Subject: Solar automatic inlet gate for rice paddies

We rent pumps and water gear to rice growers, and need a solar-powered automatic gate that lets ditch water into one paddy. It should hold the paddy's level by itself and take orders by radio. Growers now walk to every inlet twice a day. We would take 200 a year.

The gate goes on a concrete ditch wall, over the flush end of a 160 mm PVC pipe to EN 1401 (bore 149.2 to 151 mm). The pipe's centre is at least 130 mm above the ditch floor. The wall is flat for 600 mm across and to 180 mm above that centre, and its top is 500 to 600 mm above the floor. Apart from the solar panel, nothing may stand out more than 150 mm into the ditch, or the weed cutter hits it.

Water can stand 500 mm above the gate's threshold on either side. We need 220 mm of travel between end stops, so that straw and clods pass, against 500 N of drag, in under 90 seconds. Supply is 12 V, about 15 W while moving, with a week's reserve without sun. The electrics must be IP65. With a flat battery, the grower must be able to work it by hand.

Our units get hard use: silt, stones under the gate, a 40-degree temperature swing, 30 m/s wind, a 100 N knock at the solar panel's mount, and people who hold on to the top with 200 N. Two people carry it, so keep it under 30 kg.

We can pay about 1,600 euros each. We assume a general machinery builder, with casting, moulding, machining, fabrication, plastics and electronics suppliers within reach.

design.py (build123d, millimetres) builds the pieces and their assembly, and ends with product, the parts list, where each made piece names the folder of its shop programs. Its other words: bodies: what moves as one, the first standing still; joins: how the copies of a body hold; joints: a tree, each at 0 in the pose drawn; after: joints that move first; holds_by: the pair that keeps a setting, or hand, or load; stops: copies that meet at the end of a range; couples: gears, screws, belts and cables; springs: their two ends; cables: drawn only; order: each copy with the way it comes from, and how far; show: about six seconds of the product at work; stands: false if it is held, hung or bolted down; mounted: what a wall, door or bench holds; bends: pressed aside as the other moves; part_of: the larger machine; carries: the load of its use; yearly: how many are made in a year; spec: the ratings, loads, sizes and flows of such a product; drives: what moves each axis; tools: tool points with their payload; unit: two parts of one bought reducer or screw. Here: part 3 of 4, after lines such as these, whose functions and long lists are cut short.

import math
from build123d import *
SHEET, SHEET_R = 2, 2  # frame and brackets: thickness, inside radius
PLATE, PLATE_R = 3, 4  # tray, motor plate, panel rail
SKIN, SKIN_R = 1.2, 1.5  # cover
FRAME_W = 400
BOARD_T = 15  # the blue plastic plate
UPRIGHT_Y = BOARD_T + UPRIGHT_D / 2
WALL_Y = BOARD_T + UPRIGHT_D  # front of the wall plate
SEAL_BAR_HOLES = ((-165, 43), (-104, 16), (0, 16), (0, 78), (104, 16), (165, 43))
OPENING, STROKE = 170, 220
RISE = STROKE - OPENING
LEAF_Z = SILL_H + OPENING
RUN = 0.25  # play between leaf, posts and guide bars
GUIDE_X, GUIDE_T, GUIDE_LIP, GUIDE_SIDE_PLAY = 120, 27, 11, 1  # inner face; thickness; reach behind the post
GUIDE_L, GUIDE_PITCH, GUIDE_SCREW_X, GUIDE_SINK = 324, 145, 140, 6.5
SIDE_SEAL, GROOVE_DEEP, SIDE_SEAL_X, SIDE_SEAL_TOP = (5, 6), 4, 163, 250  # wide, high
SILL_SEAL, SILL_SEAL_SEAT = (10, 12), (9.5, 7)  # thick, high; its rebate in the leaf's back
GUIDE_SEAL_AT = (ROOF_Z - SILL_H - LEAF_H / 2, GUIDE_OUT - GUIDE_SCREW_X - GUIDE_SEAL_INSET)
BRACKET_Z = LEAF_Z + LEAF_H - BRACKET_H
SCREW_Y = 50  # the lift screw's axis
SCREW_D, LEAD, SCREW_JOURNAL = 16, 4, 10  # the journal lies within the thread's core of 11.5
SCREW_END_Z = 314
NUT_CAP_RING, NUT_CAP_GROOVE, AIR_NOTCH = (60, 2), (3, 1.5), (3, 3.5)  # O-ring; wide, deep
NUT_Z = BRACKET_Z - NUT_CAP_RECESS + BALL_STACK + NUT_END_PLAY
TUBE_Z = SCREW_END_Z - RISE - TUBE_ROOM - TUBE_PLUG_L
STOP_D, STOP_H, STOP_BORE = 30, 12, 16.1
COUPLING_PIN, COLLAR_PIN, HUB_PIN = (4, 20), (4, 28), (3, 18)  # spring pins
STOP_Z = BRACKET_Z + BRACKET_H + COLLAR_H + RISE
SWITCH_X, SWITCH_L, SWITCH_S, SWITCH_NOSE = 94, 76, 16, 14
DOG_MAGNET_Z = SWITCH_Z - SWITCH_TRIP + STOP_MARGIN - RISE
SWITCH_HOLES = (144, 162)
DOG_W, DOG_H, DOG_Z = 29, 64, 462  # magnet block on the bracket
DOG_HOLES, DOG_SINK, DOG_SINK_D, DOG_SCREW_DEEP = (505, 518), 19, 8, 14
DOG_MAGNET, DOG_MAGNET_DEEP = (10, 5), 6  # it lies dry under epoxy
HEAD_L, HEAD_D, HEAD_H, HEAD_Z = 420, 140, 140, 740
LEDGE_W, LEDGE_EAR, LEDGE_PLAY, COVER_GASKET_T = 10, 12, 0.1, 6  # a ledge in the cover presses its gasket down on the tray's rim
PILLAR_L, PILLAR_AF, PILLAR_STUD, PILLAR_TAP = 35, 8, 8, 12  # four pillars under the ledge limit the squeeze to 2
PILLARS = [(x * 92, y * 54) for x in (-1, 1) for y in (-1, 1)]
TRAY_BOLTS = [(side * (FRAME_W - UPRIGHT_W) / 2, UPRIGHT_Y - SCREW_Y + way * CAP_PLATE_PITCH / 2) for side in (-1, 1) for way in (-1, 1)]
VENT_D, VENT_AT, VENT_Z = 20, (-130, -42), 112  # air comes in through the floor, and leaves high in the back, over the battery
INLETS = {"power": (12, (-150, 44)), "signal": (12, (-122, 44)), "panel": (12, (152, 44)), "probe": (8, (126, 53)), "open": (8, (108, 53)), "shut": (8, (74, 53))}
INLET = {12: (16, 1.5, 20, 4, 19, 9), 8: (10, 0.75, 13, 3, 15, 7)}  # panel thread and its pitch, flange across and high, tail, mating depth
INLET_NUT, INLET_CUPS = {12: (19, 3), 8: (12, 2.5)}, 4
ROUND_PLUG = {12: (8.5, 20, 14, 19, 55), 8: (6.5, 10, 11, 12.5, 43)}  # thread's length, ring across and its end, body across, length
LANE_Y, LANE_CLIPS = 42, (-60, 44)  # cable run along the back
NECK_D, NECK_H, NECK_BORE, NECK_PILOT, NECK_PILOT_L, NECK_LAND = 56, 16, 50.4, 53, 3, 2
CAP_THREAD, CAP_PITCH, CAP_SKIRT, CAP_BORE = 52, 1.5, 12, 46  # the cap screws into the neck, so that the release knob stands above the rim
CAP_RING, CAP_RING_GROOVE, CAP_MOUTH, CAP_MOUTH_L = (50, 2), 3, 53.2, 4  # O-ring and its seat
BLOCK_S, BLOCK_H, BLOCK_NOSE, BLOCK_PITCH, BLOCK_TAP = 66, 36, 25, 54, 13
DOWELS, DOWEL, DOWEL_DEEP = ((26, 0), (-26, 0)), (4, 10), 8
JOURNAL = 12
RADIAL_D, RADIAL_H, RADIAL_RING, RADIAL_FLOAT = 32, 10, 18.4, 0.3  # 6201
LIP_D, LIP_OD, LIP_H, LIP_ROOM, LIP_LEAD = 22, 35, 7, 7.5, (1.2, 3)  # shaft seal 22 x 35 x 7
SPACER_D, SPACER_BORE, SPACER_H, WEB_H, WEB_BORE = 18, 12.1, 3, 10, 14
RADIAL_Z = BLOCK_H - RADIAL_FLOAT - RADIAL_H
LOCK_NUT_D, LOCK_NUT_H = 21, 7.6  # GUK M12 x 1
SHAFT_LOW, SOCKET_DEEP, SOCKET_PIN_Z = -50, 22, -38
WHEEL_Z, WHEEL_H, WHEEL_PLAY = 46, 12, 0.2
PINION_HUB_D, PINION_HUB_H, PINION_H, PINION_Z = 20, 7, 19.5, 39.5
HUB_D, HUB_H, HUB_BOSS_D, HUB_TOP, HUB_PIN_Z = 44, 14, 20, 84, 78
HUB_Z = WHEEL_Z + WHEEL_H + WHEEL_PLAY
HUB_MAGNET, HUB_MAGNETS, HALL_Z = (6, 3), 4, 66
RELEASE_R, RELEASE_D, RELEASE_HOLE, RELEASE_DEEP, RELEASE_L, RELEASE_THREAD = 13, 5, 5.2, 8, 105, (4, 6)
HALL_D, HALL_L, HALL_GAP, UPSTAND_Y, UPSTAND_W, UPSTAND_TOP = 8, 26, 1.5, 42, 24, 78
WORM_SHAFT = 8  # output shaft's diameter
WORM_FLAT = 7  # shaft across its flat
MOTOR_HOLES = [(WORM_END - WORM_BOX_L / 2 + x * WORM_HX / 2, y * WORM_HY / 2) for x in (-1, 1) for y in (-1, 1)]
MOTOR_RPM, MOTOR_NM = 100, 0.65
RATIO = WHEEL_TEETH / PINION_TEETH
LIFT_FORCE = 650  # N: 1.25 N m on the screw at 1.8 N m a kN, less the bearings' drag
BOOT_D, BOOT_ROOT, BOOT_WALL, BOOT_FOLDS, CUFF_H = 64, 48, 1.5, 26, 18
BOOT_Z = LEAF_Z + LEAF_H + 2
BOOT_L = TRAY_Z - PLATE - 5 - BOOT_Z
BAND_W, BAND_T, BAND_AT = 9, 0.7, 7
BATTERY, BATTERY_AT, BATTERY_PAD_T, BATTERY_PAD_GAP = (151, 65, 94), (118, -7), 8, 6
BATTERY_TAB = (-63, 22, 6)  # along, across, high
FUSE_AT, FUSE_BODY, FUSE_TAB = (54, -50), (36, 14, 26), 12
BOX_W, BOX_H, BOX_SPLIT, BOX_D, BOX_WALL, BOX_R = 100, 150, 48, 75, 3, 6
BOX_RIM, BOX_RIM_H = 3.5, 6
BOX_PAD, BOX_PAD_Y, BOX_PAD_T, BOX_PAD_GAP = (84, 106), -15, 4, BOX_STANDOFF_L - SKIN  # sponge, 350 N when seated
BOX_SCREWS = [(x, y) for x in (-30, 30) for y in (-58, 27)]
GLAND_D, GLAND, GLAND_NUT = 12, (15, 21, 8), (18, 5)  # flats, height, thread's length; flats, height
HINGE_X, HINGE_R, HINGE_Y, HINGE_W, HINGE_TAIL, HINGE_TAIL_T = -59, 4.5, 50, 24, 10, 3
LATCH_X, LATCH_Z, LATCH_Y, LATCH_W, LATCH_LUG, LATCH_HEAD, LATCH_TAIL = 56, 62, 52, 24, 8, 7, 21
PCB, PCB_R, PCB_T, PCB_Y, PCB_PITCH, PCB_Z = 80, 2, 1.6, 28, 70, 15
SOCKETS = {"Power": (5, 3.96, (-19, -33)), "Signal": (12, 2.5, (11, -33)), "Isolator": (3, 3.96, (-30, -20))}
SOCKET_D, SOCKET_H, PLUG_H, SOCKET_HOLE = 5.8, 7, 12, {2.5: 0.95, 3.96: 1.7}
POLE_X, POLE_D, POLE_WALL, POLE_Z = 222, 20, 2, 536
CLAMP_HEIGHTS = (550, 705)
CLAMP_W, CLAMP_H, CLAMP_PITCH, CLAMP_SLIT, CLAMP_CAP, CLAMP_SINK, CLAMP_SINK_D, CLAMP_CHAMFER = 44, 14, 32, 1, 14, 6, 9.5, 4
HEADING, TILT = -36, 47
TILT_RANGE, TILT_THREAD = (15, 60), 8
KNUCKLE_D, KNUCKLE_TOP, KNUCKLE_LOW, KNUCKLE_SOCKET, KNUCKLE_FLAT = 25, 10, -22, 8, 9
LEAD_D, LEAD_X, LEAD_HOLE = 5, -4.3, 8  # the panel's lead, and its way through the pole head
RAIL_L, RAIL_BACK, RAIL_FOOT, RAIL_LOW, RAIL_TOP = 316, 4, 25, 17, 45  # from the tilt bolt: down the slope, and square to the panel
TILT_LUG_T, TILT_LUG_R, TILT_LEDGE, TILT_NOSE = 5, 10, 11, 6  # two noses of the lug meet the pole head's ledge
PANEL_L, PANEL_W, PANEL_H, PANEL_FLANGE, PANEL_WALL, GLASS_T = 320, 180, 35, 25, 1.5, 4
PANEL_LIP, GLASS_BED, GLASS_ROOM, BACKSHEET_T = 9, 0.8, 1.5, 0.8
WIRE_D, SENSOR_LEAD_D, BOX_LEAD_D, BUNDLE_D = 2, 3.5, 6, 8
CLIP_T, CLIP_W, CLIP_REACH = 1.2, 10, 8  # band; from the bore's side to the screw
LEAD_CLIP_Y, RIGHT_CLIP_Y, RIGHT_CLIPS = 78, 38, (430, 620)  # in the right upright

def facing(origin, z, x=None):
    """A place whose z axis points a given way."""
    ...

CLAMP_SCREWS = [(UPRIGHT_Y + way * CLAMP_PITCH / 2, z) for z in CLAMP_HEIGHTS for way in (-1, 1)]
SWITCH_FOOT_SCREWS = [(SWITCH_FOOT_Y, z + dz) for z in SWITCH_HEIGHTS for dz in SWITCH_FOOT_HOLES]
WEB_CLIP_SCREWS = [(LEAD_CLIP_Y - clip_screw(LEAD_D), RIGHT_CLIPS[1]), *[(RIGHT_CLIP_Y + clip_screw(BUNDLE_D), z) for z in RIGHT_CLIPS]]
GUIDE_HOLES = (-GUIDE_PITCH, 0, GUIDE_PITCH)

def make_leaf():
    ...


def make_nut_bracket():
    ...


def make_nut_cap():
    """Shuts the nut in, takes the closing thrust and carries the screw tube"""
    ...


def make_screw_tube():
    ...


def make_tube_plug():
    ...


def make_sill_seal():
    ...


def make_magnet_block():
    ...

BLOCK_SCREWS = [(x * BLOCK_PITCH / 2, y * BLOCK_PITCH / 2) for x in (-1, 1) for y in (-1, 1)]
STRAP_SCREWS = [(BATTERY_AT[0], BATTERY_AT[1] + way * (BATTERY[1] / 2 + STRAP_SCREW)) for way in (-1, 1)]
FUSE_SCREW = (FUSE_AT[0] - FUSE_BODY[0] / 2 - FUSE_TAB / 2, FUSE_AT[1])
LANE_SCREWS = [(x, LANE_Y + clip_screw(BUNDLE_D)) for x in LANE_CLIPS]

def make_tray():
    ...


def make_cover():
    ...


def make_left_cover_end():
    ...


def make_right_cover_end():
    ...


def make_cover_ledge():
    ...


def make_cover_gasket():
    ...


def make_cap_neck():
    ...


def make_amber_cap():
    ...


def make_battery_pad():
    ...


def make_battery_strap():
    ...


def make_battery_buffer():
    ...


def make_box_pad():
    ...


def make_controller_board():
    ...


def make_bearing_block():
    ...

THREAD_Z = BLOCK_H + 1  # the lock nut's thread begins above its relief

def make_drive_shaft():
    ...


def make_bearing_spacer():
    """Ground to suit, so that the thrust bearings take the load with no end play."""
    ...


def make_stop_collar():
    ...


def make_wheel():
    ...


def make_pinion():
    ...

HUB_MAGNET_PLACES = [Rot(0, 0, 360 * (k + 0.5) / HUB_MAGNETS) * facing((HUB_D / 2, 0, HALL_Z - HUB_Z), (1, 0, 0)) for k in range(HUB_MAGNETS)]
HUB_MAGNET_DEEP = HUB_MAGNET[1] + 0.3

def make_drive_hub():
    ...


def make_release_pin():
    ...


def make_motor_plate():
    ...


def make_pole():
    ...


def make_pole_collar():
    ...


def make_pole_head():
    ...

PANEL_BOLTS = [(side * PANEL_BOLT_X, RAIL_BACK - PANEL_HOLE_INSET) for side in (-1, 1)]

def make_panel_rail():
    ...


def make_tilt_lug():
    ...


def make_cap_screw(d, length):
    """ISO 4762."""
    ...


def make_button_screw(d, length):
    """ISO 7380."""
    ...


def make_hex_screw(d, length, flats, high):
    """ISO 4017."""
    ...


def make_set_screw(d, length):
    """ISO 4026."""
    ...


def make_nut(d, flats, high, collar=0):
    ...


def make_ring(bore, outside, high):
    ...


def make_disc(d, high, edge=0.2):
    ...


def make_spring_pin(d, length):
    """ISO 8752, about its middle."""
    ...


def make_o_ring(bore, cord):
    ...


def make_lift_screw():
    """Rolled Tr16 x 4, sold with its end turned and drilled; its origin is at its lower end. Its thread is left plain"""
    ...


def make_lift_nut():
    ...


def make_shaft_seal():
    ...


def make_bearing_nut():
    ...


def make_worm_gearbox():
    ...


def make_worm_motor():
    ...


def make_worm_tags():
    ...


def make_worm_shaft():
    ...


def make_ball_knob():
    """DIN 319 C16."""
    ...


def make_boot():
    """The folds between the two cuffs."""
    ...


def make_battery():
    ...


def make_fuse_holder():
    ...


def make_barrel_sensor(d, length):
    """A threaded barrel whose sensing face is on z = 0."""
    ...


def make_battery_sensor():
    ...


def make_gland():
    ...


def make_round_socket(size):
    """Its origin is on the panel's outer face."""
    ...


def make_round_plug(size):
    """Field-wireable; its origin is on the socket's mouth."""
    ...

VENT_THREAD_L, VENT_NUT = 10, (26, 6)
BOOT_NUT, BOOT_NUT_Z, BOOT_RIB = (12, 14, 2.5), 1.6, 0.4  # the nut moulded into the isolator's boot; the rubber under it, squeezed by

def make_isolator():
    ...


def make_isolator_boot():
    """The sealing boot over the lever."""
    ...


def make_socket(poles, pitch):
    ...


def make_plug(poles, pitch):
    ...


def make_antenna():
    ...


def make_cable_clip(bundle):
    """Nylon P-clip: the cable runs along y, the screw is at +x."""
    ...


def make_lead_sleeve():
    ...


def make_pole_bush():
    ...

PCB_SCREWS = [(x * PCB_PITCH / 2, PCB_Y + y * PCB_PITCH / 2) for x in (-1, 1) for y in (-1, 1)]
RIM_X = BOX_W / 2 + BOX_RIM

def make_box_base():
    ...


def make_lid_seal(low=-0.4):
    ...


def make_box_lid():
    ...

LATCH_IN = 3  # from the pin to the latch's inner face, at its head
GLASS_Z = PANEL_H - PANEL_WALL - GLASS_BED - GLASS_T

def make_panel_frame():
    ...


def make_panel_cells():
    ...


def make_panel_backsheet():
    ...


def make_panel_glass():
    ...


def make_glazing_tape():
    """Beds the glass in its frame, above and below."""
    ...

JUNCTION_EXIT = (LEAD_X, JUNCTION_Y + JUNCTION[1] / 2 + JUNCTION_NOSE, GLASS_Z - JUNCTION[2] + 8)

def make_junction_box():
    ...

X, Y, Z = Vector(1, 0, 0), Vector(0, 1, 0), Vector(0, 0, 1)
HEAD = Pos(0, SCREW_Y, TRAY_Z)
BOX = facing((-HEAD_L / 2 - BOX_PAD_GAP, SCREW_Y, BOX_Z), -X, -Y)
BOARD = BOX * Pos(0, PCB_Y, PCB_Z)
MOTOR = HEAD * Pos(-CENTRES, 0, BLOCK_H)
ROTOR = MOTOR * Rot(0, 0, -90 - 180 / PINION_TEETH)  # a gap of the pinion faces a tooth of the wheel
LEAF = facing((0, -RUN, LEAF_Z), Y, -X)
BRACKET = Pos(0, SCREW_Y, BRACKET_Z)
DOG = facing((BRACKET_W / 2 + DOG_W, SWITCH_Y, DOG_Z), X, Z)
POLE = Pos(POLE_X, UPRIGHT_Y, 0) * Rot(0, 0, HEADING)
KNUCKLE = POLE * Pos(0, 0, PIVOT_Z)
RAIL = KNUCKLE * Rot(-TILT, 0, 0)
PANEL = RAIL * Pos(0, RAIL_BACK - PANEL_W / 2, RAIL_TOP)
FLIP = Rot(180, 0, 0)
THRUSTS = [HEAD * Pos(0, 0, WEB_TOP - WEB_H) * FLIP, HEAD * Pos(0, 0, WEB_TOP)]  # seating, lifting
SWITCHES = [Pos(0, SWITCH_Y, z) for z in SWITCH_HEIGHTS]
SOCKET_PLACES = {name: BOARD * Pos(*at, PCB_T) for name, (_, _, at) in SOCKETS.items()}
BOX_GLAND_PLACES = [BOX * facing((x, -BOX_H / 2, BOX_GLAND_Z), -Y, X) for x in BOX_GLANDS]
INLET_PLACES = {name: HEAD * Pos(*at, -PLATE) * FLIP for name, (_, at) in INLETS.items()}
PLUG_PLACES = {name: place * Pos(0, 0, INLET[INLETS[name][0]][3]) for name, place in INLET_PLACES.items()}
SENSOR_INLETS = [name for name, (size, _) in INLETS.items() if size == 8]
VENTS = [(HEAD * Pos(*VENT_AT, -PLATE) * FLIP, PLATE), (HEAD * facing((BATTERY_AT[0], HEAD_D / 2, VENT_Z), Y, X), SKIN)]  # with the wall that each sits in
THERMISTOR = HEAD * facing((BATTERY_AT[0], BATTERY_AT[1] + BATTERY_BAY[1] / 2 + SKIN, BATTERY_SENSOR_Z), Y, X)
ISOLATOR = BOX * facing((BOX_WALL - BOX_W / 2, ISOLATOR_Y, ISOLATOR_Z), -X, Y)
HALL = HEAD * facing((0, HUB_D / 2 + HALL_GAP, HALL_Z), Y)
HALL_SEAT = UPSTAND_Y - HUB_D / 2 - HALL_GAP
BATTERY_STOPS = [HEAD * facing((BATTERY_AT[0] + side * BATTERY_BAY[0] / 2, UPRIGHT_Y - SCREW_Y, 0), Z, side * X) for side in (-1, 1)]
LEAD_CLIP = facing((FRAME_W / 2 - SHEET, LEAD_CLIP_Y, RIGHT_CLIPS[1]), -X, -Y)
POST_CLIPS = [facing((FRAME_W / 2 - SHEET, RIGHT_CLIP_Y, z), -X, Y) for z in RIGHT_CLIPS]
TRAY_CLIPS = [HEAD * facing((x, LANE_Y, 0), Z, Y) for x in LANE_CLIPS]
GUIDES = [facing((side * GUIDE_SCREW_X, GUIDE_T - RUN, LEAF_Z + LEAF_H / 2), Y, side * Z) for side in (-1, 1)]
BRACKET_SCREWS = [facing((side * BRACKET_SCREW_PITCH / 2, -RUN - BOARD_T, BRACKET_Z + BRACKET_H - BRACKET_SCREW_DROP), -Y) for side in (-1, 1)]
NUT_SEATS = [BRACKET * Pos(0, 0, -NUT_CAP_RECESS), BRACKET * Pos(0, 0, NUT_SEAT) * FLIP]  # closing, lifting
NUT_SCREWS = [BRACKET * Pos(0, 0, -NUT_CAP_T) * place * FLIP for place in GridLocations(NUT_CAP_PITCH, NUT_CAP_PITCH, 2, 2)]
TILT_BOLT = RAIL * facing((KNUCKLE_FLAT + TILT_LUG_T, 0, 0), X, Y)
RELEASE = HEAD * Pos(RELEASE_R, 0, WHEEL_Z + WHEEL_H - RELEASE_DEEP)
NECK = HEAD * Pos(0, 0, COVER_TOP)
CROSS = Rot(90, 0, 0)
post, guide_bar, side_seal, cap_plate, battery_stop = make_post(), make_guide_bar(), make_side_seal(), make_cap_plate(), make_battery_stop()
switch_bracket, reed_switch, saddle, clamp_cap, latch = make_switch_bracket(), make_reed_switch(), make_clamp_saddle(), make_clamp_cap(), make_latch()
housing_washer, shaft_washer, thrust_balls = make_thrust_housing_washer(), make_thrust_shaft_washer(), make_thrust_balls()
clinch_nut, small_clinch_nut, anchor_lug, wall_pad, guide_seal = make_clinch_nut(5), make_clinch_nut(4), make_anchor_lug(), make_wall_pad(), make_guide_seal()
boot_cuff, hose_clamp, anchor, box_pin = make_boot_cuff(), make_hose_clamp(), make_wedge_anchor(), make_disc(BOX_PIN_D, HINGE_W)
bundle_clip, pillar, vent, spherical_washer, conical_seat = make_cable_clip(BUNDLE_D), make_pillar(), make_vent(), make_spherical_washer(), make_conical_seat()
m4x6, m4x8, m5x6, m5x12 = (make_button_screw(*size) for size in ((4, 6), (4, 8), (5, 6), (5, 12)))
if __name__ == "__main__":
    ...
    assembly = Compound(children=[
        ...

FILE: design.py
        *[place * reed_switch for place in SWITCHES],  # Limit switch
        *[place * facing((x, -SWITCH_S / 2, 0), -Y) * make_cap_screw(4, 20) for place in SWITCHES for x in SWITCH_HOLES],  # Switch screw
        *[facing((FRAME_W / 2, y, z), X) * m4x6 for y, z in SWITCH_FOOT_SCREWS],  # Switch bracket screw
        LEAD_CLIP * make_cable_clip(LEAD_D),  # Lead clip-1
        *[place * bundle_clip for place in POST_CLIPS + TRAY_CLIPS],  # Bundle clip
        *[facing((FRAME_W / 2 - SHEET - 2 * CLIP_T, y, z), -X) * m4x6 for y, z in WEB_CLIP_SCREWS],  # Clip screw
        *[HEAD * Pos(*at, 2 * CLIP_T) * m4x8 for at in LANE_SCREWS],  # Tray clip screw

        LEAF * make_leaf(),  # Leaf-1
        *[Pos(side * SIDE_SEAL_X, SIDE_SEAL[1] / 2 - GROOVE_DEEP - RUN, LEAF_Z + SILL_SEAL_SEAT[1]) * side_seal for side in (-1, 1)],  # Side seal
        facing((-FRAME_W / 2, SILL_SEAL[0] / 2 - SILL_SEAL_SEAT[0] - RUN, LEAF_Z + SILL_SEAL_SEAT[1] - SILL_SEAL[1] / 2), X, Y) * make_sill_seal(),  # Sill seal-1
        *[place * guide_bar for place in GUIDES],  # Guide bar
        *[place * Pos(side * GUIDE_SEAL_AT[0], GUIDE_SEAL_AT[1], -GUIDE_T) * guide_seal for side, place in zip((-1, 1), GUIDES)],  # Guide seal
        *[place * Pos(x, 0, -GUIDE_SINK) * make_cap_screw(6, 35) for place in GUIDES for x in GUIDE_HOLES],  # Guide screw
        BRACKET * make_nut_bracket(),  # Nut bracket-1
        *[place * make_ring(8.4, 16, 1.6) for place in BRACKET_SCREWS],  # Bracket washer
        *[place * Pos(0, 0, 1.6) * make_button_screw(8, 40) for place in BRACKET_SCREWS],  # Bracket screw
        Pos(0, SCREW_Y, NUT_Z) * make_lift_nut(),  # Lift nut-1
        *[place * conical_seat for place in NUT_SEATS],  # Conical seat
        *[place * spherical_washer for place in NUT_SEATS],  # Spherical washer
        BRACKET * make_nut_cap(),  # Nut cap-1
        BRACKET * Pos(0, 0, -NUT_CAP_GROOVE[1] / 2) * make_o_ring(*NUT_CAP_RING),  # Nut cap ring-1
        *[place * make_ring(6.4, 12, 1.6) for place in NUT_SCREWS],  # Nut washer
        *[place * Pos(0, 0, 1.6) * make_cap_screw(6, 35) for place in NUT_SCREWS],  # Nut screw
        Pos(0, SCREW_Y, TUBE_Z) * make_screw_tube(),  # Screw tube-1
        Pos(0, SCREW_Y, TUBE_Z) * make_tube_plug(),  # Tube plug-1
        DOG * make_magnet_block(),  # Magnet block-1
        *[DOG * Pos(z - DOG_Z, 0, -DOG_SINK) * make_cap_screw(4, 20) for z in DOG_HOLES],  # Magnet block screw
        DOG * Pos(DOG_MAGNET_Z - DOG_Z, 0, -DOG_MAGNET_DEEP) * make_disc(*DOG_MAGNET),  # Limit magnet-1
        Pos(0, SCREW_Y, BOOT_Z + CUFF_H) * make_boot(),  # Boot-1
        *[Pos(0, SCREW_Y, z) * boot_cuff for z in (BOOT_Z, BOOT_Z + BOOT_L - CUFF_H)],  # Boot cuff
        *[Pos(0, SCREW_Y, z) * hose_clamp for z in (BOOT_Z + BAND_AT, BOOT_Z + BOOT_L - BAND_AT)],  # Hose clamp

        HEAD * make_tray(),  # Tray-1
        *[HEAD * Pos(*at) * make_button_screw(6, 10) for at in TRAY_BOLTS],  # Tray bolt
        HEAD * make_bearing_block(),  # Bearing block-1
        *[HEAD * Pos(*at, -PLATE) * FLIP * make_button_screw(6, 12) for at in BLOCK_SCREWS],  # Block screw
        *[HEAD * Pos(*at, BLOCK_H + PLATE - DOWEL[1]) * make_disc(*DOWEL, 0.4) for at in DOWELS],  # Dowel
        HEAD * Pos(0, 0, -BLOCK_NOSE + LIP_ROOM - LIP_H) * make_shaft_seal(),  # Shaft seal-1
        *[place * housing_washer for place in THRUSTS],  # Thrust housing washer
        *[place * thrust_balls for place in THRUSTS],  # Thrust balls
        *[place * shaft_washer for place in THRUSTS],  # Thrust shaft washer
        HEAD * Pos(0, 0, RADIAL_Z - SPACER_H) * make_bearing_spacer(),  # Bearing spacer-1
        HEAD * Pos(0, 0, RADIAL_Z) * make_ring(JOURNAL, RADIAL_RING, RADIAL_H),  # Radial inner ring-1
        HEAD * Pos(0, 0, RADIAL_Z) * make_ring(RADIAL_RING + 0.1, RADIAL_D, RADIAL_H),  # Radial outer ring-1
        HEAD * Pos(0, 0, RADIAL_Z + RADIAL_H) * make_bearing_nut(),  # Bearing nut-1
        HEAD * make_drive_shaft(),  # Drive shaft-1
        Pos(0, SCREW_Y, SCREW_END_Z) * make_lift_screw(),  # Lift screw-1
        HEAD * Pos(0, 0, SOCKET_PIN_Z) * CROSS * make_spring_pin(*COUPLING_PIN),  # Coupling pin-1
        Pos(0, SCREW_Y, STOP_Z) * make_stop_collar(),  # Stop collar-1
        Pos(0, SCREW_Y, STOP_Z + STOP_H / 2) * CROSS * make_spring_pin(*COLLAR_PIN),  # Collar pin-1
        HEAD * Pos(0, 0, WHEEL_Z) * make_wheel(),  # Wheel-1
        HEAD * Pos(0, 0, HUB_Z) * make_drive_hub(),  # Drive hub-1
        HEAD * Pos(0, 0, HUB_PIN_Z) * CROSS * make_spring_pin(*HUB_PIN),  # Hub pin-1
        *[HEAD * Pos(0, 0, HUB_Z) * place * Pos(0, 0, -HUB_MAGNET_DEEP) * make_disc(*HUB_MAGNET) for place in HUB_MAGNET_PLACES],  # Hub magnet
        RELEASE * make_release_pin(),  # Release pin-1
        RELEASE * Pos(0, 0, RELEASE_L) * make_ball_knob(),  # Release knob-1
        HEAD * Pos(0, 0, BLOCK_H) * make_motor_plate(),  # Motor plate-1
        *[HEAD * Pos(*at, BLOCK_H + PLATE) * m5x12 for at in BLOCK_SCREWS],  # Plate screw
        MOTOR * make_worm_gearbox(),  # Worm gearbox-1
        MOTOR * make_worm_motor(),  # Motor-1
        MOTOR * make_worm_tags(),  # Motor tags-1
        ROTOR * make_worm_shaft(),  # Motor shaft-1
        *[MOTOR * Pos(*at, PLATE) * m4x8 for at in MOTOR_HOLES],  # Motor screw
        ROTOR * Pos(0, 0, PINION_Z - BLOCK_H) * make_pinion(),  # Pinion-1
        ROTOR * facing((WORM_FLAT - WORM_SHAFT / 2 + 6, 0, PINION_Z - BLOCK_H + PINION_HUB_H / 2), X) * make_set_screw(4, 6),  # Pinion screw-1
        HALL * make_barrel_sensor(HALL_D, HALL_L),  # Hall sensor-1
        *[HALL * Pos(0, 0, z) * make_nut(HALL_D, 13, 3) for z in (HALL_SEAT - 3, HALL_SEAT + PLATE)],  # Hall sensor nut
        *[place * battery_stop for place in BATTERY_STOPS],  # Battery stop
        *[place * facing((0, 0, BATTERY_PAD_T), -X, -Y) * make_battery_buffer() for place in BATTERY_STOPS],  # Battery buffer
        HEAD * Pos(*BATTERY_AT) * make_battery_pad(),  # Battery pad-1
        HEAD * Pos(*BATTERY_AT, BATTERY_PAD_GAP) * make_battery(),  # Battery-1
        HEAD * Pos(*BATTERY_AT) * make_battery_strap(),  # Battery strap-1
        *[HEAD * Pos(*at, SKIN) * m5x6 for at in STRAP_SCREWS],  # Strap screw
        THERMISTOR * make_battery_sensor(),  # Battery sensor-1
        HEAD * Pos(*FUSE_AT) * make_fuse_holder(),  # Fuse holder-1
        HEAD * Pos(*FUSE_SCREW, 2) * m4x8,  # Fuse holder screw-1
        INLET_PLACES["power"] * make_round_socket(12),  # Head power socket-1
        INLET_PLACES["signal"] * make_round_socket(12),  # Head signal socket-1
        INLET_PLACES["panel"] * make_round_socket(12),  # Panel socket-1
        *[INLET_PLACES[name] * make_round_socket(8) for name in SENSOR_INLETS],  # Sensor socket
        *[HEAD * Pos(*at) * make_nut(INLET[12][0], *INLET_NUT[12]) for size, at in INLETS.values() if size == 12],  # Socket nut
        *[HEAD * Pos(*at) * make_nut(INLET[8][0], *INLET_NUT[8]) for size, at in INLETS.values() if size == 8],  # Small socket nut
        PLUG_PLACES["power"] * make_round_plug(12),  # Head power plug-1
        PLUG_PLACES["signal"] * make_round_plug(12),  # Head signal plug-1
        PLUG_PLACES["panel"] * make_round_plug(12),  # Panel plug-1
        *[PLUG_PLACES[name] * make_round_plug(8) for name in SENSOR_INLETS],  # Sensor plug
        *[place * vent for place, _ in VENTS],  # Vent
        *[place * Pos(0, 0, -wall) * FLIP * make_nut(VENT_D, *VENT_NUT) for place, wall in VENTS],  # Vent nut
        HEAD * make_cover(),  # Cover-1
        HEAD * facing((SKIN - HEAD_L / 2, 0, 0), -X, -Y) * make_left_cover_end(),  # Left cover end-1
        HEAD * facing((HEAD_L / 2 - SKIN, 0, 0), X, Y) * make_right_cover_end(),  # Right cover end-1
        HEAD * Pos(0, 0, PILLAR_L) * make_cover_ledge(),  # Cover ledge-1
        HEAD * Pos(0, 0, PILLAR_L - COVER_GASKET_T) * make_cover_gasket(),  # Cover gasket-1
        *[HEAD * Pos(*at) * pillar for at in PILLARS],  # Cover pillar
        *[HEAD * Pos(*at, -PLATE) * FLIP * make_ring(5.3, 10, 1) for at in PILLARS],  # Cover washer
        *[HEAD * Pos(*at, -PLATE - 1) * FLIP * m5x12 for at in PILLARS],  # Cover screw
        NECK * make_cap_neck(),  # Cap neck-1
        NECK * Pos(0, 0, NECK_H - CAP_RING_GROOVE / 2) * make_o_ring(*CAP_RING),  # Cap ring-1
        NECK * Pos(0, 0, NECK_H) * make_amber_cap(),  # Amber cap-1

        BOX * Pos(0, 0, BOX_PAD_T - BOX_PAD_GAP) * make_box_pad(),  # Box pad-1
        BOX * make_box_base(),  # Box base-1
        *[BOX * Pos(*at, BOX_WALL) * make_ring(4.3, 9, 0.8) for at in BOX_SCREWS],  # Box washer
        *[BOX * Pos(*at, BOX_WALL + 0.8) * m4x8 for at in BOX_SCREWS],  # Box screw
        BOX * make_box_lid(),  # Box lid-1
        BOX * make_lid_seal(),  # Lid seal-1
        *[BOX * facing((HINGE_X, way * HINGE_Y - HINGE_W / 2, BOX_SPLIT), Y) * box_pin for way in (-1, 1)],  # Box pin
        *[BOX * facing((LATCH_X, way * LATCH_Y - LATCH_W / 2, LATCH_Z), Y) * box_pin for way in (-1, 1)],  # Box pin

        *[BOX * Pos(LATCH_X, way * LATCH_Y, LATCH_Z) * latch for way in (-1, 1)],  # Latch
        *[place * make_gland() for place in BOX_GLAND_PLACES],  # Box gland
        *[place * Pos(0, 0, -BOX_WALL) * FLIP * make_nut(GLAND_D, *GLAND_NUT) for place in BOX_GLAND_PLACES],  # Gland nut
        ISOLATOR * make_isolator(),  # Isolator-1
        ISOLATOR * Pos(0, 0, BOX_WALL) * make_isolator_boot(),  # Isolator boot-1
        ISOLATOR * Pos(0, 0, BOX_WALL + BOOT_NUT_Z) * make_nut(*BOOT_NUT),  # Isolator nut-1
        BOARD * make_controller_board(),  # Controller board-1
        *[BOX * Pos(*at, PCB_Z + PCB_T) * make_cap_screw(3, 6) for at in PCB_SCREWS],  # Board screw
        SOCKET_PLACES["Power"] * make_socket(*SOCKETS["Power"][:2]),  # Power socket-1
        SOCKET_PLACES["Signal"] * make_socket(*SOCKETS["Signal"][:2]),  # Signal socket-1
        SOCKET_PLACES["Isolator"] * make_socket(*SOCKETS["Isolator"][:2]),  # Isolator socket-1
        SOCKET_PLACES["Power"] * make_plug(*SOCKETS["Power"][:2]),  # Power plug-1
        SOCKET_PLACES["Signal"] * make_plug(*SOCKETS["Signal"][:2]),  # Signal plug-1
        SOCKET_PLACES["Isolator"] * make_plug(*SOCKETS["Isolator"][:2]),  # Isolator plug-1
        BOX * facing((0, BOX_H / 2 - BOX_WALL, 38), -Y, X) * make_antenna(),  # Antenna-1

        *[Pos(POLE_X, UPRIGHT_Y, z) * Rot(0, 0, 180) * saddle for z in CLAMP_HEIGHTS],  # Clamp saddle
        *[Pos(POLE_X, UPRIGHT_Y, z) * clamp_cap for z in CLAMP_HEIGHTS],  # Clamp cap
        *[facing((POLE_X + CLAMP_CAP - CLAMP_SINK, y, z), X) * make_cap_screw(5, 35) for y, z in CLAMP_SCREWS],  # Clamp screw
        POLE * Pos(0, 0, POLE_Z) * make_pole(),  # Pole-1
        POLE * Pos(0, 0, CLAMP_HEIGHTS[1] + CLAMP_H / 2) * make_pole_collar(),  # Pole collar-1
        POLE * Pos(0, 0, POLE_Z) * make_pole_bush(),  # Pole bush-1
        KNUCKLE * make_pole_head(),  # Pole head-1
        KNUCKLE * Pos(LEAD_X, 0, KNUCKLE_TOP) * make_lead_sleeve(),  # Lead sleeve-1
        TILT_BOLT * make_ring(8.4, 16, 1.6),  # Tilt washer-1
        TILT_BOLT * Pos(0, 0, 1.6) * make_ring(8.4, 16, 0.5),  # Tilt spring washer-1
        TILT_BOLT * Pos(0, 0, 2.1) * make_button_screw(TILT_THREAD, 16),  # Tilt bolt-1
        TILT_BOLT * Pos(0, 0, -TILT_LUG_T) * make_tilt_lug(),  # Tilt lug-1
        RAIL * make_panel_rail(),  # Panel rail-1
        *[RAIL * Pos(*at, RAIL_TOP + PANEL_WALL) * make_hex_screw(5, 20, 8, 3.5) for at in PANEL_BOLTS],  # Panel bolt
        *[RAIL * Pos(*at, RAIL_TOP - PLATE) * FLIP * make_nut(5, 8, 4.7, 1.5) for at in PANEL_BOLTS],  # Panel nut
        PANEL * make_panel_frame(),  # Panel frame-1
        *[PANEL * Pos(0, 0, z) * make_glazing_tape() for z in (GLASS_Z - GLASS_BED, GLASS_Z + GLASS_T)],  # Glazing tape
        PANEL * make_panel_glass(),  # Panel glass-1
        PANEL * make_panel_backsheet(),  # Panel backsheet-1
        PANEL * make_panel_cells(),  # Panel cells-1
        PANEL * make_junction_box(),  # Junction box-1
    ])


# ---------------------------------------------------------------- product

def point(place, x=0, y=0, z=0):
    return [round(v, 3) for v in (place * Pos(x, y, z)).position]


def way(place, x=0, y=0, z=1):
    return [round(v, 5) for v in (place * Pos(x, y, z)).position - place.position]


def copies(name, first, last=None):
    """copies("Pin", 3) is Pin-1 to Pin-3; copies("Pin", 2, 3) is Pin-2 and Pin-3."""
    return [f"{name}-{k}" for k in (range(first, last + 1) if last else range(1, first + 1))]


def ones(*names):
    return [f"{name}-1" for name in names]


def thread(male, d, pitch, start, end):
    return {"male": male, "d": d, "pitch": pitch, "from": list(start), "to": list(end)}


def made(name, material, finish, **more):
    return {name: {"folder": name.lower().replace(" ", "_"), "material": material, "finish": finish, **more}}


def bought(name, what, material, finish, grams, **more):
    return {name: {"bought": what, "material": material, "finish": finish, "grams": grams, **more}}


def locknut(name, d, pitch, high, material, finish, grams):
    return bought(name, f"locknut M{d} x {pitch}", material, finish, grams, threads=[thread(False, d, pitch, (0, 0, 0), (0, 0, high))])


def connector(socket, plug, size, poles):
    """A round socket for the tray, and its plug."""
    panel, pitch, _, high, tail, deep = INLET[size]
    grams = {12: (21, 23), 8: (6.2, 6)}[size]
    return {**bought(socket, f"M{size} panel socket, {poles}, front mount M{panel} x {pitch}, IP67", "brass", "nickel", grams[0],
                     threads=[thread(True, panel, pitch, (0, 0, 0), (0, 0, INLET_CUPS - tail)), thread(False, size, 1, (0, 0, high), (0, 0, high - deep))]),
            **bought(plug, f"M{size} field-wireable plug, {poles}, IP67", "pa6", "black plastic", grams[1], threads=[thread(True, size, 1, (0, 0, 0), (0, 0, -ROUND_PLUG[size][0]))])}


def through(body, place, *stops):
    """Cable points in a place's own coordinates: (x, y, z), or (x, y, z, direction)."""
    return [[body, point(place, *s[:3]), *([way(place, *s[3])] if len(s) > 3 else [])] for s in stops]


def cable(d, colour, *parts):
    return {"d": d, "finish": f"{colour} rubber", "through": sum(parts, [])}


def at_plug(name, pole, rise):
    """A wire's last bow in the box, down onto one pole of its plug."""
    poles, pitch, _ = SOCKETS[name]
    x = (pole - (poles + 1) / 2) * pitch
    return through("frame", SOCKET_PLACES[name], (x, 0, PLUG_H + rise, -Z), (x, 0, PLUG_H, -Z))


def ring_of(count, radius, k):
    """One of several wires that lie round a middle."""
    return radius * math.cos(2 * math.pi * k / count), radius * math.sin(2 * math.pi * k / count)


def at_cup(name, k):
    """A wire's last bow in the head, down onto one of five solder cups."""
    (size, (x, y)), (u, v) = INLETS[name], ring_of(5, 3, k)
    top = INLET[size][4] - PLATE
    return through("frame", HEAD, (x + u, y + v, top + 5, -Z), (x + u, y + v, top, -Z))


def from_cups(name):
    """A lead from a socket at the right, up to the height at which it passes the pillar."""
    size, (x, y) = INLETS[name]
    top = INLET[size][4] - PLATE
    return through("frame", HEAD, (x, y, top, Z), (x - 10, y - 2, top + 10, -X))


def at_round_plug(name, sense):
    """The end of a lead under the tray; sense 1 leaves the plug, -1 enters it."""
    thread, *_, length = ROUND_PLUG[INLETS[name][0]]
    return through("frame", PLUG_PLACES[name], (0, 0, length - thread, sense * Z))


def into_box(k):
    return through("frame", BOX_GLAND_PLACES[k], (0, 0, GLAND[1] + 6, -Z), (0, 0, -GLAND[2] - 2, -Z))


def in_clip(place, bundle, along, x=0, z=0):
    return through("frame", place, *[(x, along * y, bundle / 2 + CLIP_T + z, along * Y) for y in (-CLIP_W / 2, CLIP_W / 2)])


def along_lane(k):
    """One of six wires through both clips of the head, and past the left pillar."""
    x, z = ring_of(6, 2.4, k)
    return (in_clip(TRAY_CLIPS[1], BUNDLE_D, 1, x, z) + in_clip(TRAY_CLIPS[0], BUNDLE_D, 1, x, z) + through("frame", HEAD, (PILLARS[0][0], LANE_Y - 2 + 1.3 * x, 20 + 1.3 * z)))


def in_post_clip(clip, k, along):
    return in_clip(POST_CLIPS[clip], BUNDLE_D, along, *ring_of(3, 2.1, k))


def put(names, direction=Z, travel=40, **more):
    return {"put": names, "from": list(direction), "travel": travel, **more}


def group(name, first, *steps):
    return {"group": name, "steps": [{"put": first}, *steps]}


def clinched(name, sheet, *steps):
    return group(name, [sheet], *[put(nuts, side, 10) for nuts, side in CLINCHED[sheet]], *steps)


WORLD = Location()
STEEL, BRIGHT, BLUE, BLACK = "stainless steel 304", "stainless steel", "#0b38bd plastic", "black rubber"
CLINCH_STEEL = "hardened stainless steel A286"  # clinch nuts and standoffs must be harder than the 304 sheet
GEAR_MOTOR = "worm gear motor 12 V 100 rpm, 0.65 N m, 58 x 40, shaft 8 mm"
LEAD_SCREW = "lead screw Tr16 x 4, stainless, end machined, with bronze two-flat flange nut"
THRUST_BEARING = "thrust ball bearing 51101, 12 x 26 x 9"
ENCLOSURE = "hinged enclosure 150 x 100 x 75, ASA, IP66"
TOGGLE_BOOT = "toggle sealing boot with nut M12 x 1"
SOLAR_PANEL = "framed solar panel 18 V 10 W, 320 x 180 x 35, for 12 V"
# Screws of the drive, and those in or on plastic and rubber, go in with a thread locker that suits plastics
FASTENERS = {
    "Clinch nut": "CLINCH M5", "Small clinch nut": "CLINCH M4", "Box standoff": "STANDOFF M4x4", "Seal standoff": "STANDOFF M4x6", "Anchor washer": "ISO7089 M10", "Anchor nut": "ISO4032 M10",
    "Sill nut": "CLINCH M6", "Sill washer": "ISO7089 M6", "Sill screw": "ISO7380 M6x35",
    "Post screw": "ISO7380 M5x16", "Seal bar screw": "ISO7380 M4x6", "Switch screw": "ISO4762 M4x20", "Switch bracket screw": "ISO7380 M4x6",
    "Clip screw": "ISO7380 M4x6", "Tray clip screw": "ISO7380 M4x8", "Guide screw": "ISO4762 M6x35", "Bracket washer": "ISO7089 M8", "Bracket screw": "ISO7380 M8x40",
    "Nut washer": "ISO7089 M6", "Nut screw": "ISO4762 M6x35", "Magnet block screw": "ISO4762 M4x20", "Tray bolt": "ISO7380 M6x10", "Block screw": "ISO7380 M6x12", "Dowel": "ISO2338 4x10",
    "Plate screw": "ISO7380 M5x12", "Motor screw": "ISO7380 M4x8", "Pinion screw": "ISO4026 M4x6", "Strap screw": "ISO7380 M5x6", "Fuse holder screw": "ISO7380 M4x8",
    "Cover screw": "ISO7380 M5x12", "Box washer": "ISO7089 M4", "Box screw": "ISO7380 M4x8", "Board screw": "ISO4762 M3x6", "Clamp screw": "ISO4762 M5x35", "Tilt washer": "ISO7089 M8",
    "Tilt spring washer": "DIN137 M8", "Tilt bolt": "ISO7380 M8x16", "Panel bolt": "ISO4017 M5x20", "Panel nut": "ISO7040 M5",
}
SHEET_PIECES = ("Left upright", "Right upright", "Chamber floor", "Chamber roof", "Sill bar", "Floor rib", "Wall plate", "Anchor lug", "Wall pad", "Pipe spigot", "Cap plate", "Seal bar",
                "Switch bracket", "Tray", "Cover", "Left cover end", "Right cover end", "Cover ledge", "Battery strap", "Battery stop", "Motor plate", "Pole", "Pole collar", "Pole head",
                "Panel rail", "Tilt lug")
PIECES = [
    *[made(name, STEEL, BRIGHT) for name in SHEET_PIECES],
    *[made(name, "HDPE", BLUE) for name in ("Post", "Sill")],
    *[made(name, "PVC", BLUE) for name in ("Leaf", "Guide bar", "Nut bracket", "Nut cap")],
    *[made(name, "PVC", "grey plastic") for name in ("Screw tube", "Tube plug")],
    *[made(name, "foam", "black foam") for name in ("Side seal", "Sill seal", "Top seal", "Guide seal", "Frame gasket", "Wall gasket", "Cover gasket", "Box pad", "Battery pad", "Battery buffer")],  # closed-cell EPDM
    *[made(name, "aluminium 6061-T6", "aluminium") for name in ("Bearing block", "Drive hub", "Magnet block", "Clamp saddle", "Clamp cap")],
    *[made(name, "stainless steel 303", BRIGHT) for name in ("Bearing spacer", "Stop collar")],
    made("Drive shaft", "stainless steel 303", BRIGHT, threads=[thread(True, JOURNAL, 1, (0, 0, THREAD_Z), (0, 0, WHEEL_Z))]),
    made("Release pin", "stainless steel 303", BRIGHT),
    made("Wheel", "acetal (POM)", "white plastic"),
    made("Pinion", "brass C360", "brass"),
    made("Cap neck", STEEL, BRIGHT, threads=[thread(False, CAP_THREAD, CAP_PITCH, (0, 0, NECK_H - CAP_MOUTH_L), (0, 0, NECK_LAND))]),
    made("Amber cap", "PC", "#e8b840 plastic", threads=[thread(True, CAP_THREAD, CAP_PITCH, (0, 0, -CAP_SKIRT), (0, 0, -CAP_RING_GROOVE))]),
    made("Controller board", "FR4", "green"),
    {name: {"bought": size, "material": CLINCH_STEEL if size.startswith(("CLINCH", "STANDOFF")) else STEEL, "finish": BRIGHT} for name, size in FASTENERS.items()},
    {"Limit magnet": {"bought": "MAGNET 10x5"}, "Hub magnet": {"bought": "MAGNET 6x3"}, "Cap ring": {"bought": "ORING 50x2", "material": "rubber EPDM"},
     "Nut cap ring": {"bought": "ORING 60x2", "material": "rubber NBR"}, "Cover washer": {"bought": "NYLON M5"},
     "Radial inner ring": {"bought": "BEARING 6201"}, "Radial outer ring": {"bought": "BEARING 6201"}},
    bought("Anchor", "wedge anchor M10 x 75, A4", "stainless steel 316", BRIGHT, 44, hosted=True, threads=[thread(True, 10, 1.5, (0, 0, 14), (0, 0, -20))]),
    bought("Post washer", "large washer ISO 7093 M5, A2", STEEL, BRIGHT, 1.2),
    bought("Cover pillar", "hexagon standoff M5 x 35, male and female, stainless", "stainless steel 303", BRIGHT, 14,
           threads=[thread(True, 5, 0.8, (0, 0, PILLAR_L + PILLAR_STUD), (0, 0, PILLAR_L)), thread(False, 5, 0.8, (0, 0, 0), (0, 0, PILLAR_TAP))]),
    bought("Lift screw", LEAD_SCREW, STEEL, BRIGHT, 468),
    bought("Lift nut", LEAD_SCREW, "phosphor bronze", "bronze", 255),
    bought("Spherical washer", "spherical washer DIN 6319 C21, stainless", "stainless steel 303", BRIGHT, 22),
    bought("Conical seat", "conical seat DIN 6319 D23.2, stainless", "stainless steel 303", BRIGHT, 32),
    bought("Thrust housing washer", THRUST_BEARING, "bearing steel 100Cr6", "ground steel", 8.1),
    bought("Thrust balls", THRUST_BEARING, "bearing steel 100Cr6", "bright steel", 5.5),
    bought("Thrust shaft washer", THRUST_BEARING, "bearing steel 100Cr6", "ground steel", 8.4),
    bought("Shaft seal", "rotary shaft seal 22 x 35 x 7, type A, nbr", "rubber NBR", BLACK, 9),
    bought("Bearing nut", "self-locking bearing nut GUK M12 x 1", STEEL, BRIGHT, 10, threads=[thread(False, JOURNAL, 1, (0, 0, 0), (0, 0, LOCK_NUT_H))]),
    *[bought(name, f"slotted spring pin ISO 8752 {size}, stainless", "stainless spring steel 301", BRIGHT, grams) for name, size, grams in (("Coupling pin", "4 x 20", 1.2), ("Collar pin", "4 x 28", 1.7), ("Hub pin", "3 x 18", 0.6))],
    bought("Release knob", "ball knob DIN 319 C16, M4, black", "bakelite", "black plastic", 3, threads=[thread(False, 4, 0.7, (0, 0, 0), (0, 0, RELEASE_THREAD[1] + 1))]),
    bought("Worm gearbox", GEAR_MOTOR, "zinc alloy", "zinc alloy", 230, threads=[thread(False, 4, 0.7, (*at, 0), (*at, -6)) for at in MOTOR_HOLES]),
    bought("Motor", GEAR_MOTOR, "nickel steel", "nickel", 160),
    bought("Motor tags", GEAR_MOTOR, "brass", "brass", 0.22),
    bought("Motor shaft", GEAR_MOTOR, "steel", "steel", 18.7),
    *[bought(name, "round bellows 48 x 64, cuffs 56, 130 to 380 long", "rubber CR", "#55565c rubber", grams) for name, grams in (("Boot", 100), ("Boot cuff", 5))],
    bought("Hose clamp", "worm drive hose clamp 50 to 70 x 9, stainless", STEEL, BRIGHT, 22),
    bought("Battery", "sealed lead-acid battery 12 V 7 Ah, 151 x 65 x 94", "abs", "dark grey plastic", 2050),
    bought("Fuse holder", "splash-proof blade fuse holder with 4 A fuse", "pa6", "black plastic", 14),
    bought("Limit switch", "reed limit switch 16 x 16 x 90, normally closed, 0.5 A 30 V, IP68", "pbt", "white plastic", 28),
    bought("Hall sensor", "Hall sensor M8 x 1 x 26, NPN, 3 to 24 V", "brass", "nickel", 9, threads=[thread(True, HALL_D, 1, (0, 0, 0), (0, 0, HALL_L))]),
    # The probe reads against the air, through a capillary in its lead; the membrane breather at the plug's end is left undrawn
    bought("Level sensor", "submersible hydrostatic level sensor 22 x 100, 0 to 0.5 m, 12 V, 4 to 20 mA, IP68, vented lead with breather", "PVC", "dark grey plastic", 60),
    bought("Battery sensor", "self-adhesive temperature sensor, NTC 10k, B 3950", "abs", "black plastic", 1),
    locknut("Hall sensor nut", HALL_D, 1, 3, "brass", "nickel", 2),
    locknut("Gland nut", GLAND_D, 1.5, GLAND_NUT[1], "pa6", "light grey plastic", 1),
    locknut("Vent nut", VENT_D, 1.5, VENT_NUT[1], "pa6", "black plastic", 2),
    *[locknut(name, *INLET[size][:2], INLET_NUT[size][1], "brass", "nickel", grams) for name, size, grams in (("Socket nut", 12, 2.8), ("Small socket nut", 8, 1))],
    bought("Box gland", "nylon dome gland M12 x 1.5 for a cable of 3.5 to 7 mm, IP68", "pa6", "light grey plastic", 4, threads=[thread(True, GLAND_D, 1.5, (0, 0, 0), (0, 0, -GLAND[2]))]),
    bought("Vent", "membrane vent M20 x 1.5, IP67", "pa6", "black plastic", 6, threads=[thread(True, VENT_D, 1.5, (0, 0, 0), (0, 0, -VENT_THREAD_L))]),
    connector("Head power socket", "Head power plug", 12, "B-coded, 5 poles, 4 A"),
    connector("Head signal socket", "Head signal plug", 12, "A-coded, 12 poles, 1.5 A"),
    connector("Panel socket", "Panel plug", 12, "A-coded, 4 poles, 4 A"),
    connector("Sensor socket", "Sensor plug", 8, "3 poles, 3 A"),
    bought("Isolator", "isolator toggle switch M12, SPST, 15 A 12 V DC", "bakelite", "black plastic", 26, threads=[thread(True, 12, 1, (0, 0, 0), (0, 0, 12))]),
    bought("Isolator boot", TOGGLE_BOOT, "silicone", "red rubber", 3),
    bought("Isolator nut", TOGGLE_BOOT, "brass", "nickel", 1.2, threads=[thread(False, 12, 1, (0, 0, 0), (0, 0, BOOT_NUT[2]))]),
    bought("Antenna", "adhesive antenna 920 MHz, 45 x 15, U.FL", "FR4", "black plastic", 2),
    *[bought(f"{name} {part}", f"keyed wire-to-board {part}, {poles} poles, {pitch} mm, {10 if pitch > 3 else 3} A", "pa6", "white plastic", 0.3 * poles)
      for name, (poles, pitch, _) in SOCKETS.items() for part in ("socket", "plug")],
    bought("Lead clip", "nylon P-clip 5 mm, 10 wide, M4, black", "pa6", "black plastic", 0.6, flexible=True),
    bought("Bundle clip", "nylon P-clip 8 mm, 10 wide, M4, black", "pa6", "black plastic", 0.7, flexible=True),
    bought("Lead sleeve", "push-in cable grommet sleeve for an 8 mm hole, 5 x 26", "rubber EPDM", BLACK, 1),
    bought("Pole bush", "cable bush for 20 x 2 tube", "rubber EPDM", BLACK, 4),
    bought("Box base", ENCLOSURE, "ASA", "#f2f2ee plastic", 135, threads=[thread(False, 3, 0.5, (*at, PCB_Z), (*at, PCB_Z - 7)) for at in PCB_SCREWS]),
    bought("Box lid", f"lid of {ENCLOSURE}", "ASA", "#f2f2ee plastic", 95),
    bought("Lid seal", f"lid of {ENCLOSURE}", "silicone", "light grey rubber", 3),
    bought("Latch", f"latch of {ENCLOSURE}", "ASA", "#e2e3e6 plastic", 6),
    bought("Box pin", f"pin 3 x 24 of {ENCLOSURE}", STEEL, BRIGHT, 1.3),
    bought("Panel frame", SOLAR_PANEL, "aluminium", "aluminium", 290),
    bought("Glazing tape", SOLAR_PANEL, "foam", "white foam", 2),
    bought("Panel glass", SOLAR_PANEL, "glass", "clear", 437),
    bought("Panel backsheet", SOLAR_PANEL, "PET", "white plastic", 50),
    bought("Panel cells", SOLAR_PANEL, "silicon", "dark blue", 30),
    bought("Junction box", SOLAR_PANEL, "abs", "black plastic", 50),
]

RIM_CORNER = (-HINGE_X - RIM_X, BOX_RIM_H)
LID_OPEN = 180 - math.degrees(math.atan2(RIM_CORNER[1], RIM_CORNER[0]) + math.asin(HINGE_TAIL_T / 2 / math.hypot(*RIM_CORNER)))
LATCH_OPEN = math.degrees(math.asin((LATCH_X - BOX_W / 2) / math.hypot(LATCH_IN, LATCH_HEAD)) - math.atan2(LATCH_IN, LATCH_HEAD))
OUT, REAR = way(BOX), way(BOX, -1, 0, 0)
ACROSS, UNDER = way(RAIL, 1, 0, 0), way(RAIL, 0, 0, -1)
TAB_X, TAB_Z = BATTERY_AT[0] + BATTERY_TAB[0] + 8, BATTERY_PAD_GAP + BATTERY[2] + BATTERY_TAB[2]
FUSE_LEAD_Y = -44  # the plus lead drops to the fuse beside the battery, clear of the cover's ledge and its ear
SWITCH_END = SWITCH_X + SWITCH_L
# Each sheet's clinched nuts, and the side from which they go in
CLINCHED = {
    "Left upright-1": [(copies("Clinch nut", 4), Y)],
    "Right upright-1": [(copies("Clinch nut", 5, 8), Y), (copies("Clinch nut", 9, 12), -X), (copies("Small clinch nut", 9, 11), X)],
    "Sill bar-1": [(copies("Sill nut", 3), Y)],
    "Chamber roof-1": [(copies("Seal standoff", len(SEAL_BAR_HOLES)), -Z)],
    "Switch bracket-1": [(copies("Small clinch nut", 2), Y), (copies("Small clinch nut", 5, 6), -X)],
    "Switch bracket-2": [(copies("Small clinch nut", 3, 4), Y), (copies("Small clinch nut", 7, 8), -X)],
    "Tray-1": [(copies("Clinch nut", 13, 14) + copies("Small clinch nut", 12, 14), -Z)],
    "Cover ledge-1": [(copies("Clinch nut", 15, 18), Z)],
    "Left cover end-1": [(copies("Box standoff", 4), X)],
}
HEAD_SOCKETS, HEAD_PLUGS = ([*ones(f"Head power {part}", f"Head signal {part}", f"Panel {part}"), *copies(f"Sensor {part}", 3)] for part in ("socket", "plug"))

product = {
    "name": "Solar paddy water gate",
    "yearly": 200,
    "pieces": {name: entry for some in PIECES for name, entry in some.items()},
    "bodies": {
        "frame": ones("Wall plate"),
        "leaf": [*ones("Leaf", "Sill seal", "Nut bracket", "Lift nut", "Nut cap", "Nut cap ring", "Screw tube", "Tube plug", "Magnet block", "Limit magnet", "Boot cuff", "Hose clamp"),
                 *copies("Side seal", 2), *copies("Guide bar", 2), *copies("Guide seal", 2), *copies("Guide screw", 6), *copies("Bracket washer", 2), *copies("Bracket screw", 2),
                 *copies("Conical seat", 2), *copies("Spherical washer", 2), *copies("Nut washer", 4), *copies("Nut screw", 4), *copies("Magnet block screw", 2)],
        "screw": [*ones("Drive shaft", "Lift screw", "Coupling pin", "Stop collar", "Collar pin", "Bearing spacer", "Radial inner ring", "Bearing nut", "Wheel", "Drive hub", "Hub pin",
                        "Release pin", "Release knob"), *copies("Thrust shaft washer", 2), *copies("Hub magnet", HUB_MAGNETS)],
        "lower cage": ["Thrust balls-1"],
        "upper cage": ["Thrust balls-2"],
        "rotor": ones("Motor shaft", "Pinion", "Pinion screw"),
        "pole": ones("Pole", "Pole collar", "Pole head", "Pole bush", "Lead sleeve", "Tilt bolt", "Tilt washer", "Tilt spring washer"),
        "panel": [*ones("Panel rail", "Tilt lug", "Panel frame", "Panel glass", "Panel backsheet", "Panel cells", "Junction box"), *copies("Glazing tape", 2), *copies("Panel bolt", 2), *copies("Panel nut", 2)],
        "lid": [*ones("Box lid", "Lid seal"), *copies("Box pin", 3, 4)],
        "lower latch": ["Latch-1"],
        "upper latch": ["Latch-2"],
    },
    "joins": [
        # TIG welds of the frame, the cover, the battery's stops, the pole and the rail
        # The bearing block is screwed down on a film of sealant, which holds nothing and is left out
        *[[upright_copy, other, "weld"] for upright_copy in ones("Left upright", "Right upright") for other in ones("Wall plate", "Chamber floor", "Chamber roof", "Sill bar")],
        *[["Wall plate-1", other, "weld"] for other in (*ones("Chamber floor", "Chamber roof", "Pipe spigot"), *copies("Anchor lug", 2), *copies("Wall pad", 6))],
        ["Chamber floor-1", "Sill bar-1", "weld"], ["Cap plate-1", "Left upright-1", "weld"], ["Cap plate-2", "Right upright-1", "weld"],
        *[[rib, other, "weld"] for rib in copies("Floor rib", 2) for other in ones("Sill bar", "Chamber floor", "Wall plate")],
        *[["Cover-1", other, "weld"] for other in ones("Left cover end", "Right cover end", "Cover ledge", "Cap neck")], *[["Cover ledge-1", end, "weld"] for end in ones("Left cover end", "Right cover end")],
        *[["Tray-1", stop, "weld"] for stop in copies("Battery stop", 2)], ["Pole-1", "Pole head-1", "weld"], ["Pole-1", "Pole collar-1", "weld"], ["Panel rail-1", "Tilt lug-1", "weld"],
        *[[nut, sheet, "press"] for sheet, batches in CLINCHED.items() for nuts, _ in batches for nut in nuts],
        *[[copy, "Bearing block-1", "press"] for copy in (*copies("Dowel", 2), "Shaft seal-1", "Radial outer ring-1")],
        ["Radial inner ring-1", "Drive shaft-1", "press"],
        ["Coupling pin-1", "Drive shaft-1", "press"], ["Coupling pin-1", "Lift screw-1", "press"], ["Collar pin-1", "Stop collar-1", "press"], ["Collar pin-1", "Lift screw-1", "press"],
        ["Hub pin-1", "Drive hub-1", "press"], ["Hub pin-1", "Drive shaft-1", "press"], ["Pole bush-1", "Pole-1", "press"], ["Lead sleeve-1", "Pole head-1", "press"],
        *[[f"{name} plug-1", f"{name} socket-1", "press"] for name in SOCKETS],  # the plugs also latch
        *[[f"{name} socket-1", "Controller board-1", "solder"] for name in SOCKETS],
        *[[pin, "Box base-1", "press"] for pin in copies("Box pin", 2)],
        *[[pin, "Box lid-1", "press"] for pin in copies("Box pin", 3, 4)],
        # PVC is solvent-cemented; the bracket's whole face carries the screw's offset, at 2.6 MPa when the gate is wound shut by hand
        ["Nut bracket-1", "Leaf-1", "glue"], ["Screw tube-1", "Nut cap-1", "glue"], ["Tube plug-1", "Screw tube-1", "glue"],
        # Epoxy round and over the magnets, rubber cement under the seals; gaskets, pads, battery sensor and antenna are self-adhesive; the panel comes laminated
        *[[magnet, "Drive hub-1", "glue"] for magnet in copies("Hub magnet", HUB_MAGNETS)], ["Limit magnet-1", "Magnet block-1", "glue"],
        ["Battery pad-1", "Tray-1", "glue"], ["Cover gasket-1", "Cover ledge-1", "glue"], ["Box pad-1", "Left cover end-1", "glue"], ["Battery sensor-1", "Battery strap-1", "glue"],
        *[["Frame gasket-1", other, "glue"] for other in ones("Left upright", "Right upright", "Sill bar")], *[[f"Battery buffer-{k}", f"Battery stop-{k}", "glue"] for k in (1, 2)],
        *[[seal, "Leaf-1", "glue"] for seal in (*copies("Side seal", 2), "Sill seal-1")], *[[f"Guide seal-{k}", f"Guide bar-{k}", "glue"] for k in (1, 2)],
        *[["Panel backsheet-1", other, "glue"] for other in ones("Panel glass", "Panel cells", "Junction box", "Glazing tape")],
        ["Glazing tape-2", "Panel glass-1", "glue"], *[[tape, "Panel frame-1", "glue"] for tape in copies("Glazing tape", 2)],
        ["Wall gasket-1", "Wall plate-1", "glue"], ["Antenna-1", "Box base-1", "glue"],
        ["Release pin-1", "Wheel-1", "rests"],  # by its weight; it can rise 2 of its 8 before the cap stops it
        ["Boot cuff-1", "Nut bracket-1", "press"], ["Boot cuff-2", "Bearing block-1", "press"], *[[f"Hose clamp-{k}", f"Boot cuff-{k}", "clamp"] for k in (1, 2)],
    ],
    "joints": [
        {"name": "lift", "type": "slide", "on": "frame", "moves": "leaf", "at": [0, SCREW_Y, BRACKET_Z], "axis": [0, 0, 1], "range": [-OPENING, RISE]},
        {"name": "screw", "type": "hinge", "on": "frame", "moves": "screw", "at": point(HEAD, z=RADIAL_Z), "axis": [0, 0, 1]},
        *[{"name": name, "type": "hinge", "on": "frame", "moves": name, "at": point(place), "axis": [0, 0, 1]} for name, place in zip(("lower cage", "upper cage"), THRUSTS)],
        {"name": "motor", "type": "hinge", "on": "frame", "moves": "rotor", "at": point(MOTOR), "axis": [0, 0, 1]},
        {"name": "heading", "type": "hinge", "on": "frame", "moves": "pole", "at": point(POLE, z=CLAMP_HEIGHTS[1]), "axis": [0, 0, 1], "holds_by": ["Clamp cap-2", "Pole-1"]},
        {"name": "tilt", "type": "hinge", "on": "pole", "moves": "panel", "at": point(TILT_BOLT), "axis": way(RAIL, -1, 0, 0), "range": [limit - TILT for limit in TILT_RANGE],
         "holds_by": ["Tilt lug-1", "Pole head-1"]},
        {"name": "lid", "type": "hinge", "on": "frame", "moves": "lid", "at": point(BOX, HINGE_X, 0, BOX_SPLIT), "axis": [0, 0, -1], "range": [0, LID_OPEN],
         "after": {"lower latch": LATCH_OPEN, "upper latch": LATCH_OPEN}, "holds_by": "hand"},
        *[{"name": name, "type": "hinge", "on": "lid", "moves": name, "at": point(BOX, LATCH_X, side * LATCH_Y, LATCH_Z), "axis": [0, 0, -1], "range": [0, LATCH_OPEN],
           "holds_by": [copy, "Box base-1"]} for name, side, copy in (("lower latch", -1, "Latch-1"), ("upper latch", 1, "Latch-2"))],
    ],
    "stops": [
        {"joint": "lift", "at": -OPENING, "between": ["Leaf-1", "Sill-1"]},
        {"joint": "lift", "at": RISE, "between": ["Nut bracket-1", "Stop collar-1"]},
        *[{"joint": "tilt", "at": limit - TILT, "between": ["Tilt lug-1", "Pole head-1"]} for limit in TILT_RANGE],
        {"joint": "lid", "at": LID_OPEN, "between": ["Box lid-1", "Box base-1"]},
    ],
    "couples": [
        {"follows": "screw", "drive": "lift", "ratio": -360 / LEAD, "between": ["Lift screw-1", "Lift nut-1"], "unit": True},
        {"follows": "motor", "drive": "screw", "ratio": -RATIO, "between": ["Pinion-1", "Wheel-1"]},
    ],
    "drives": [{"joint": "lift", "by": ["Worm gearbox-1", "Motor shaft-1"], "rated": LIFT_FORCE, "peak": 2 * LIFT_FORCE, "speed": round(MOTOR_RPM / RATIO * LEAD / 60, 1)}],
    "tools": [{"on": "Leaf-1", "at": [0, -BOARD_T / 2, LEAF_Z], "payload_kg": 25}],  # no weight, but the drag of seals and silt under half a metre of water
    "springs": [{"copy": "Boot-1", "from": ["leaf", [0, SCREW_Y, BOOT_Z + CUFF_H]], "to": ["frame", [0, SCREW_Y, BOOT_Z + BOOT_L - CUFF_H]]}],
    "bends": [["Sill seal-1", "Sill-1"]],
    # All of the head's wiring ends at round sockets under the tray. The black lead (power) and the blue lead (signals) join it to J1 and J2 in the box.
    # Rails. Panel, 18 V 0.56 A: black lead to the charger U1 and Q5, which needs neither battery nor logic, and holds 13.6 V less 20 mV a degree by the battery sensor.
    # Battery, 12 V 7 Ah: 4 A fuse, red and black wires to J1. 12 V switched, 2.5 A: behind the isolator on J3, which is the stop switch and cuts bridge and logic.
    # 3.3 V, 0.5 A: converter U2, cut off by U7 and Q3 under 10.8 V. The clock has its own cell.
    # Motor, 1.2 A, limited to 2.4 A: bridge U3, yellow and brown wires from J1. Worm and screw lock themselves, so there is no brake.
    # Limit switches: J2; each is normally closed, in series with the bridge input of its own direction. Hall sensor: J2, counted by U4.
    # Level sensor, 12 V (9 at least), 4 to 20 mA: grey lead from the paddy, J2, fed by Q1 and limited to 30 mA. Radio U5: coaxial lead from J4 to the antenna.
    "cables": [
        cable(LEAD_D, "black", through("panel", PANEL, (*JUNCTION_EXIT, Y)), through("pole", KNUCKLE, (LEAD_X, 0, KNUCKLE_TOP + 8, -Z), (LEAD_X, 0, KNUCKLE_LOW, -Z)),
              through("pole", POLE, (0, 0, POLE_Z + 40, -Z), (0, 0, POLE_Z - 14, -Z)), through("frame", WORLD, (FRAME_W / 2, UPRIGHT_Y, 480, -X), (180, LEAD_CLIP_Y - 2, 520, Z)),
              in_clip(LEAD_CLIP, LEAD_D, 1), through("frame", WORLD, (174, 86, 660)), at_round_plug("panel", -1)),
        cable(BOX_LEAD_D, "black", at_round_plug("power", 1), through("frame", WORLD, (-168, WALL_Y + 6, 640), (-206, WALL_Y + 4, 618), (-218, 66, 660)), into_box(0),
              through("frame", BOX, (-6, -40, 40)), at_plug("Power", 3, 8)),
        cable(BOX_LEAD_D, "blue", at_round_plug("signal", 1), through("frame", WORLD, (-150, WALL_Y + 14, 664), (-204, WALL_Y + 10, 636), (-212, 50, 640)), into_box(1),
              through("frame", BOX, (18, -40, 40)), at_plug("Signal", 6.5, 8)),
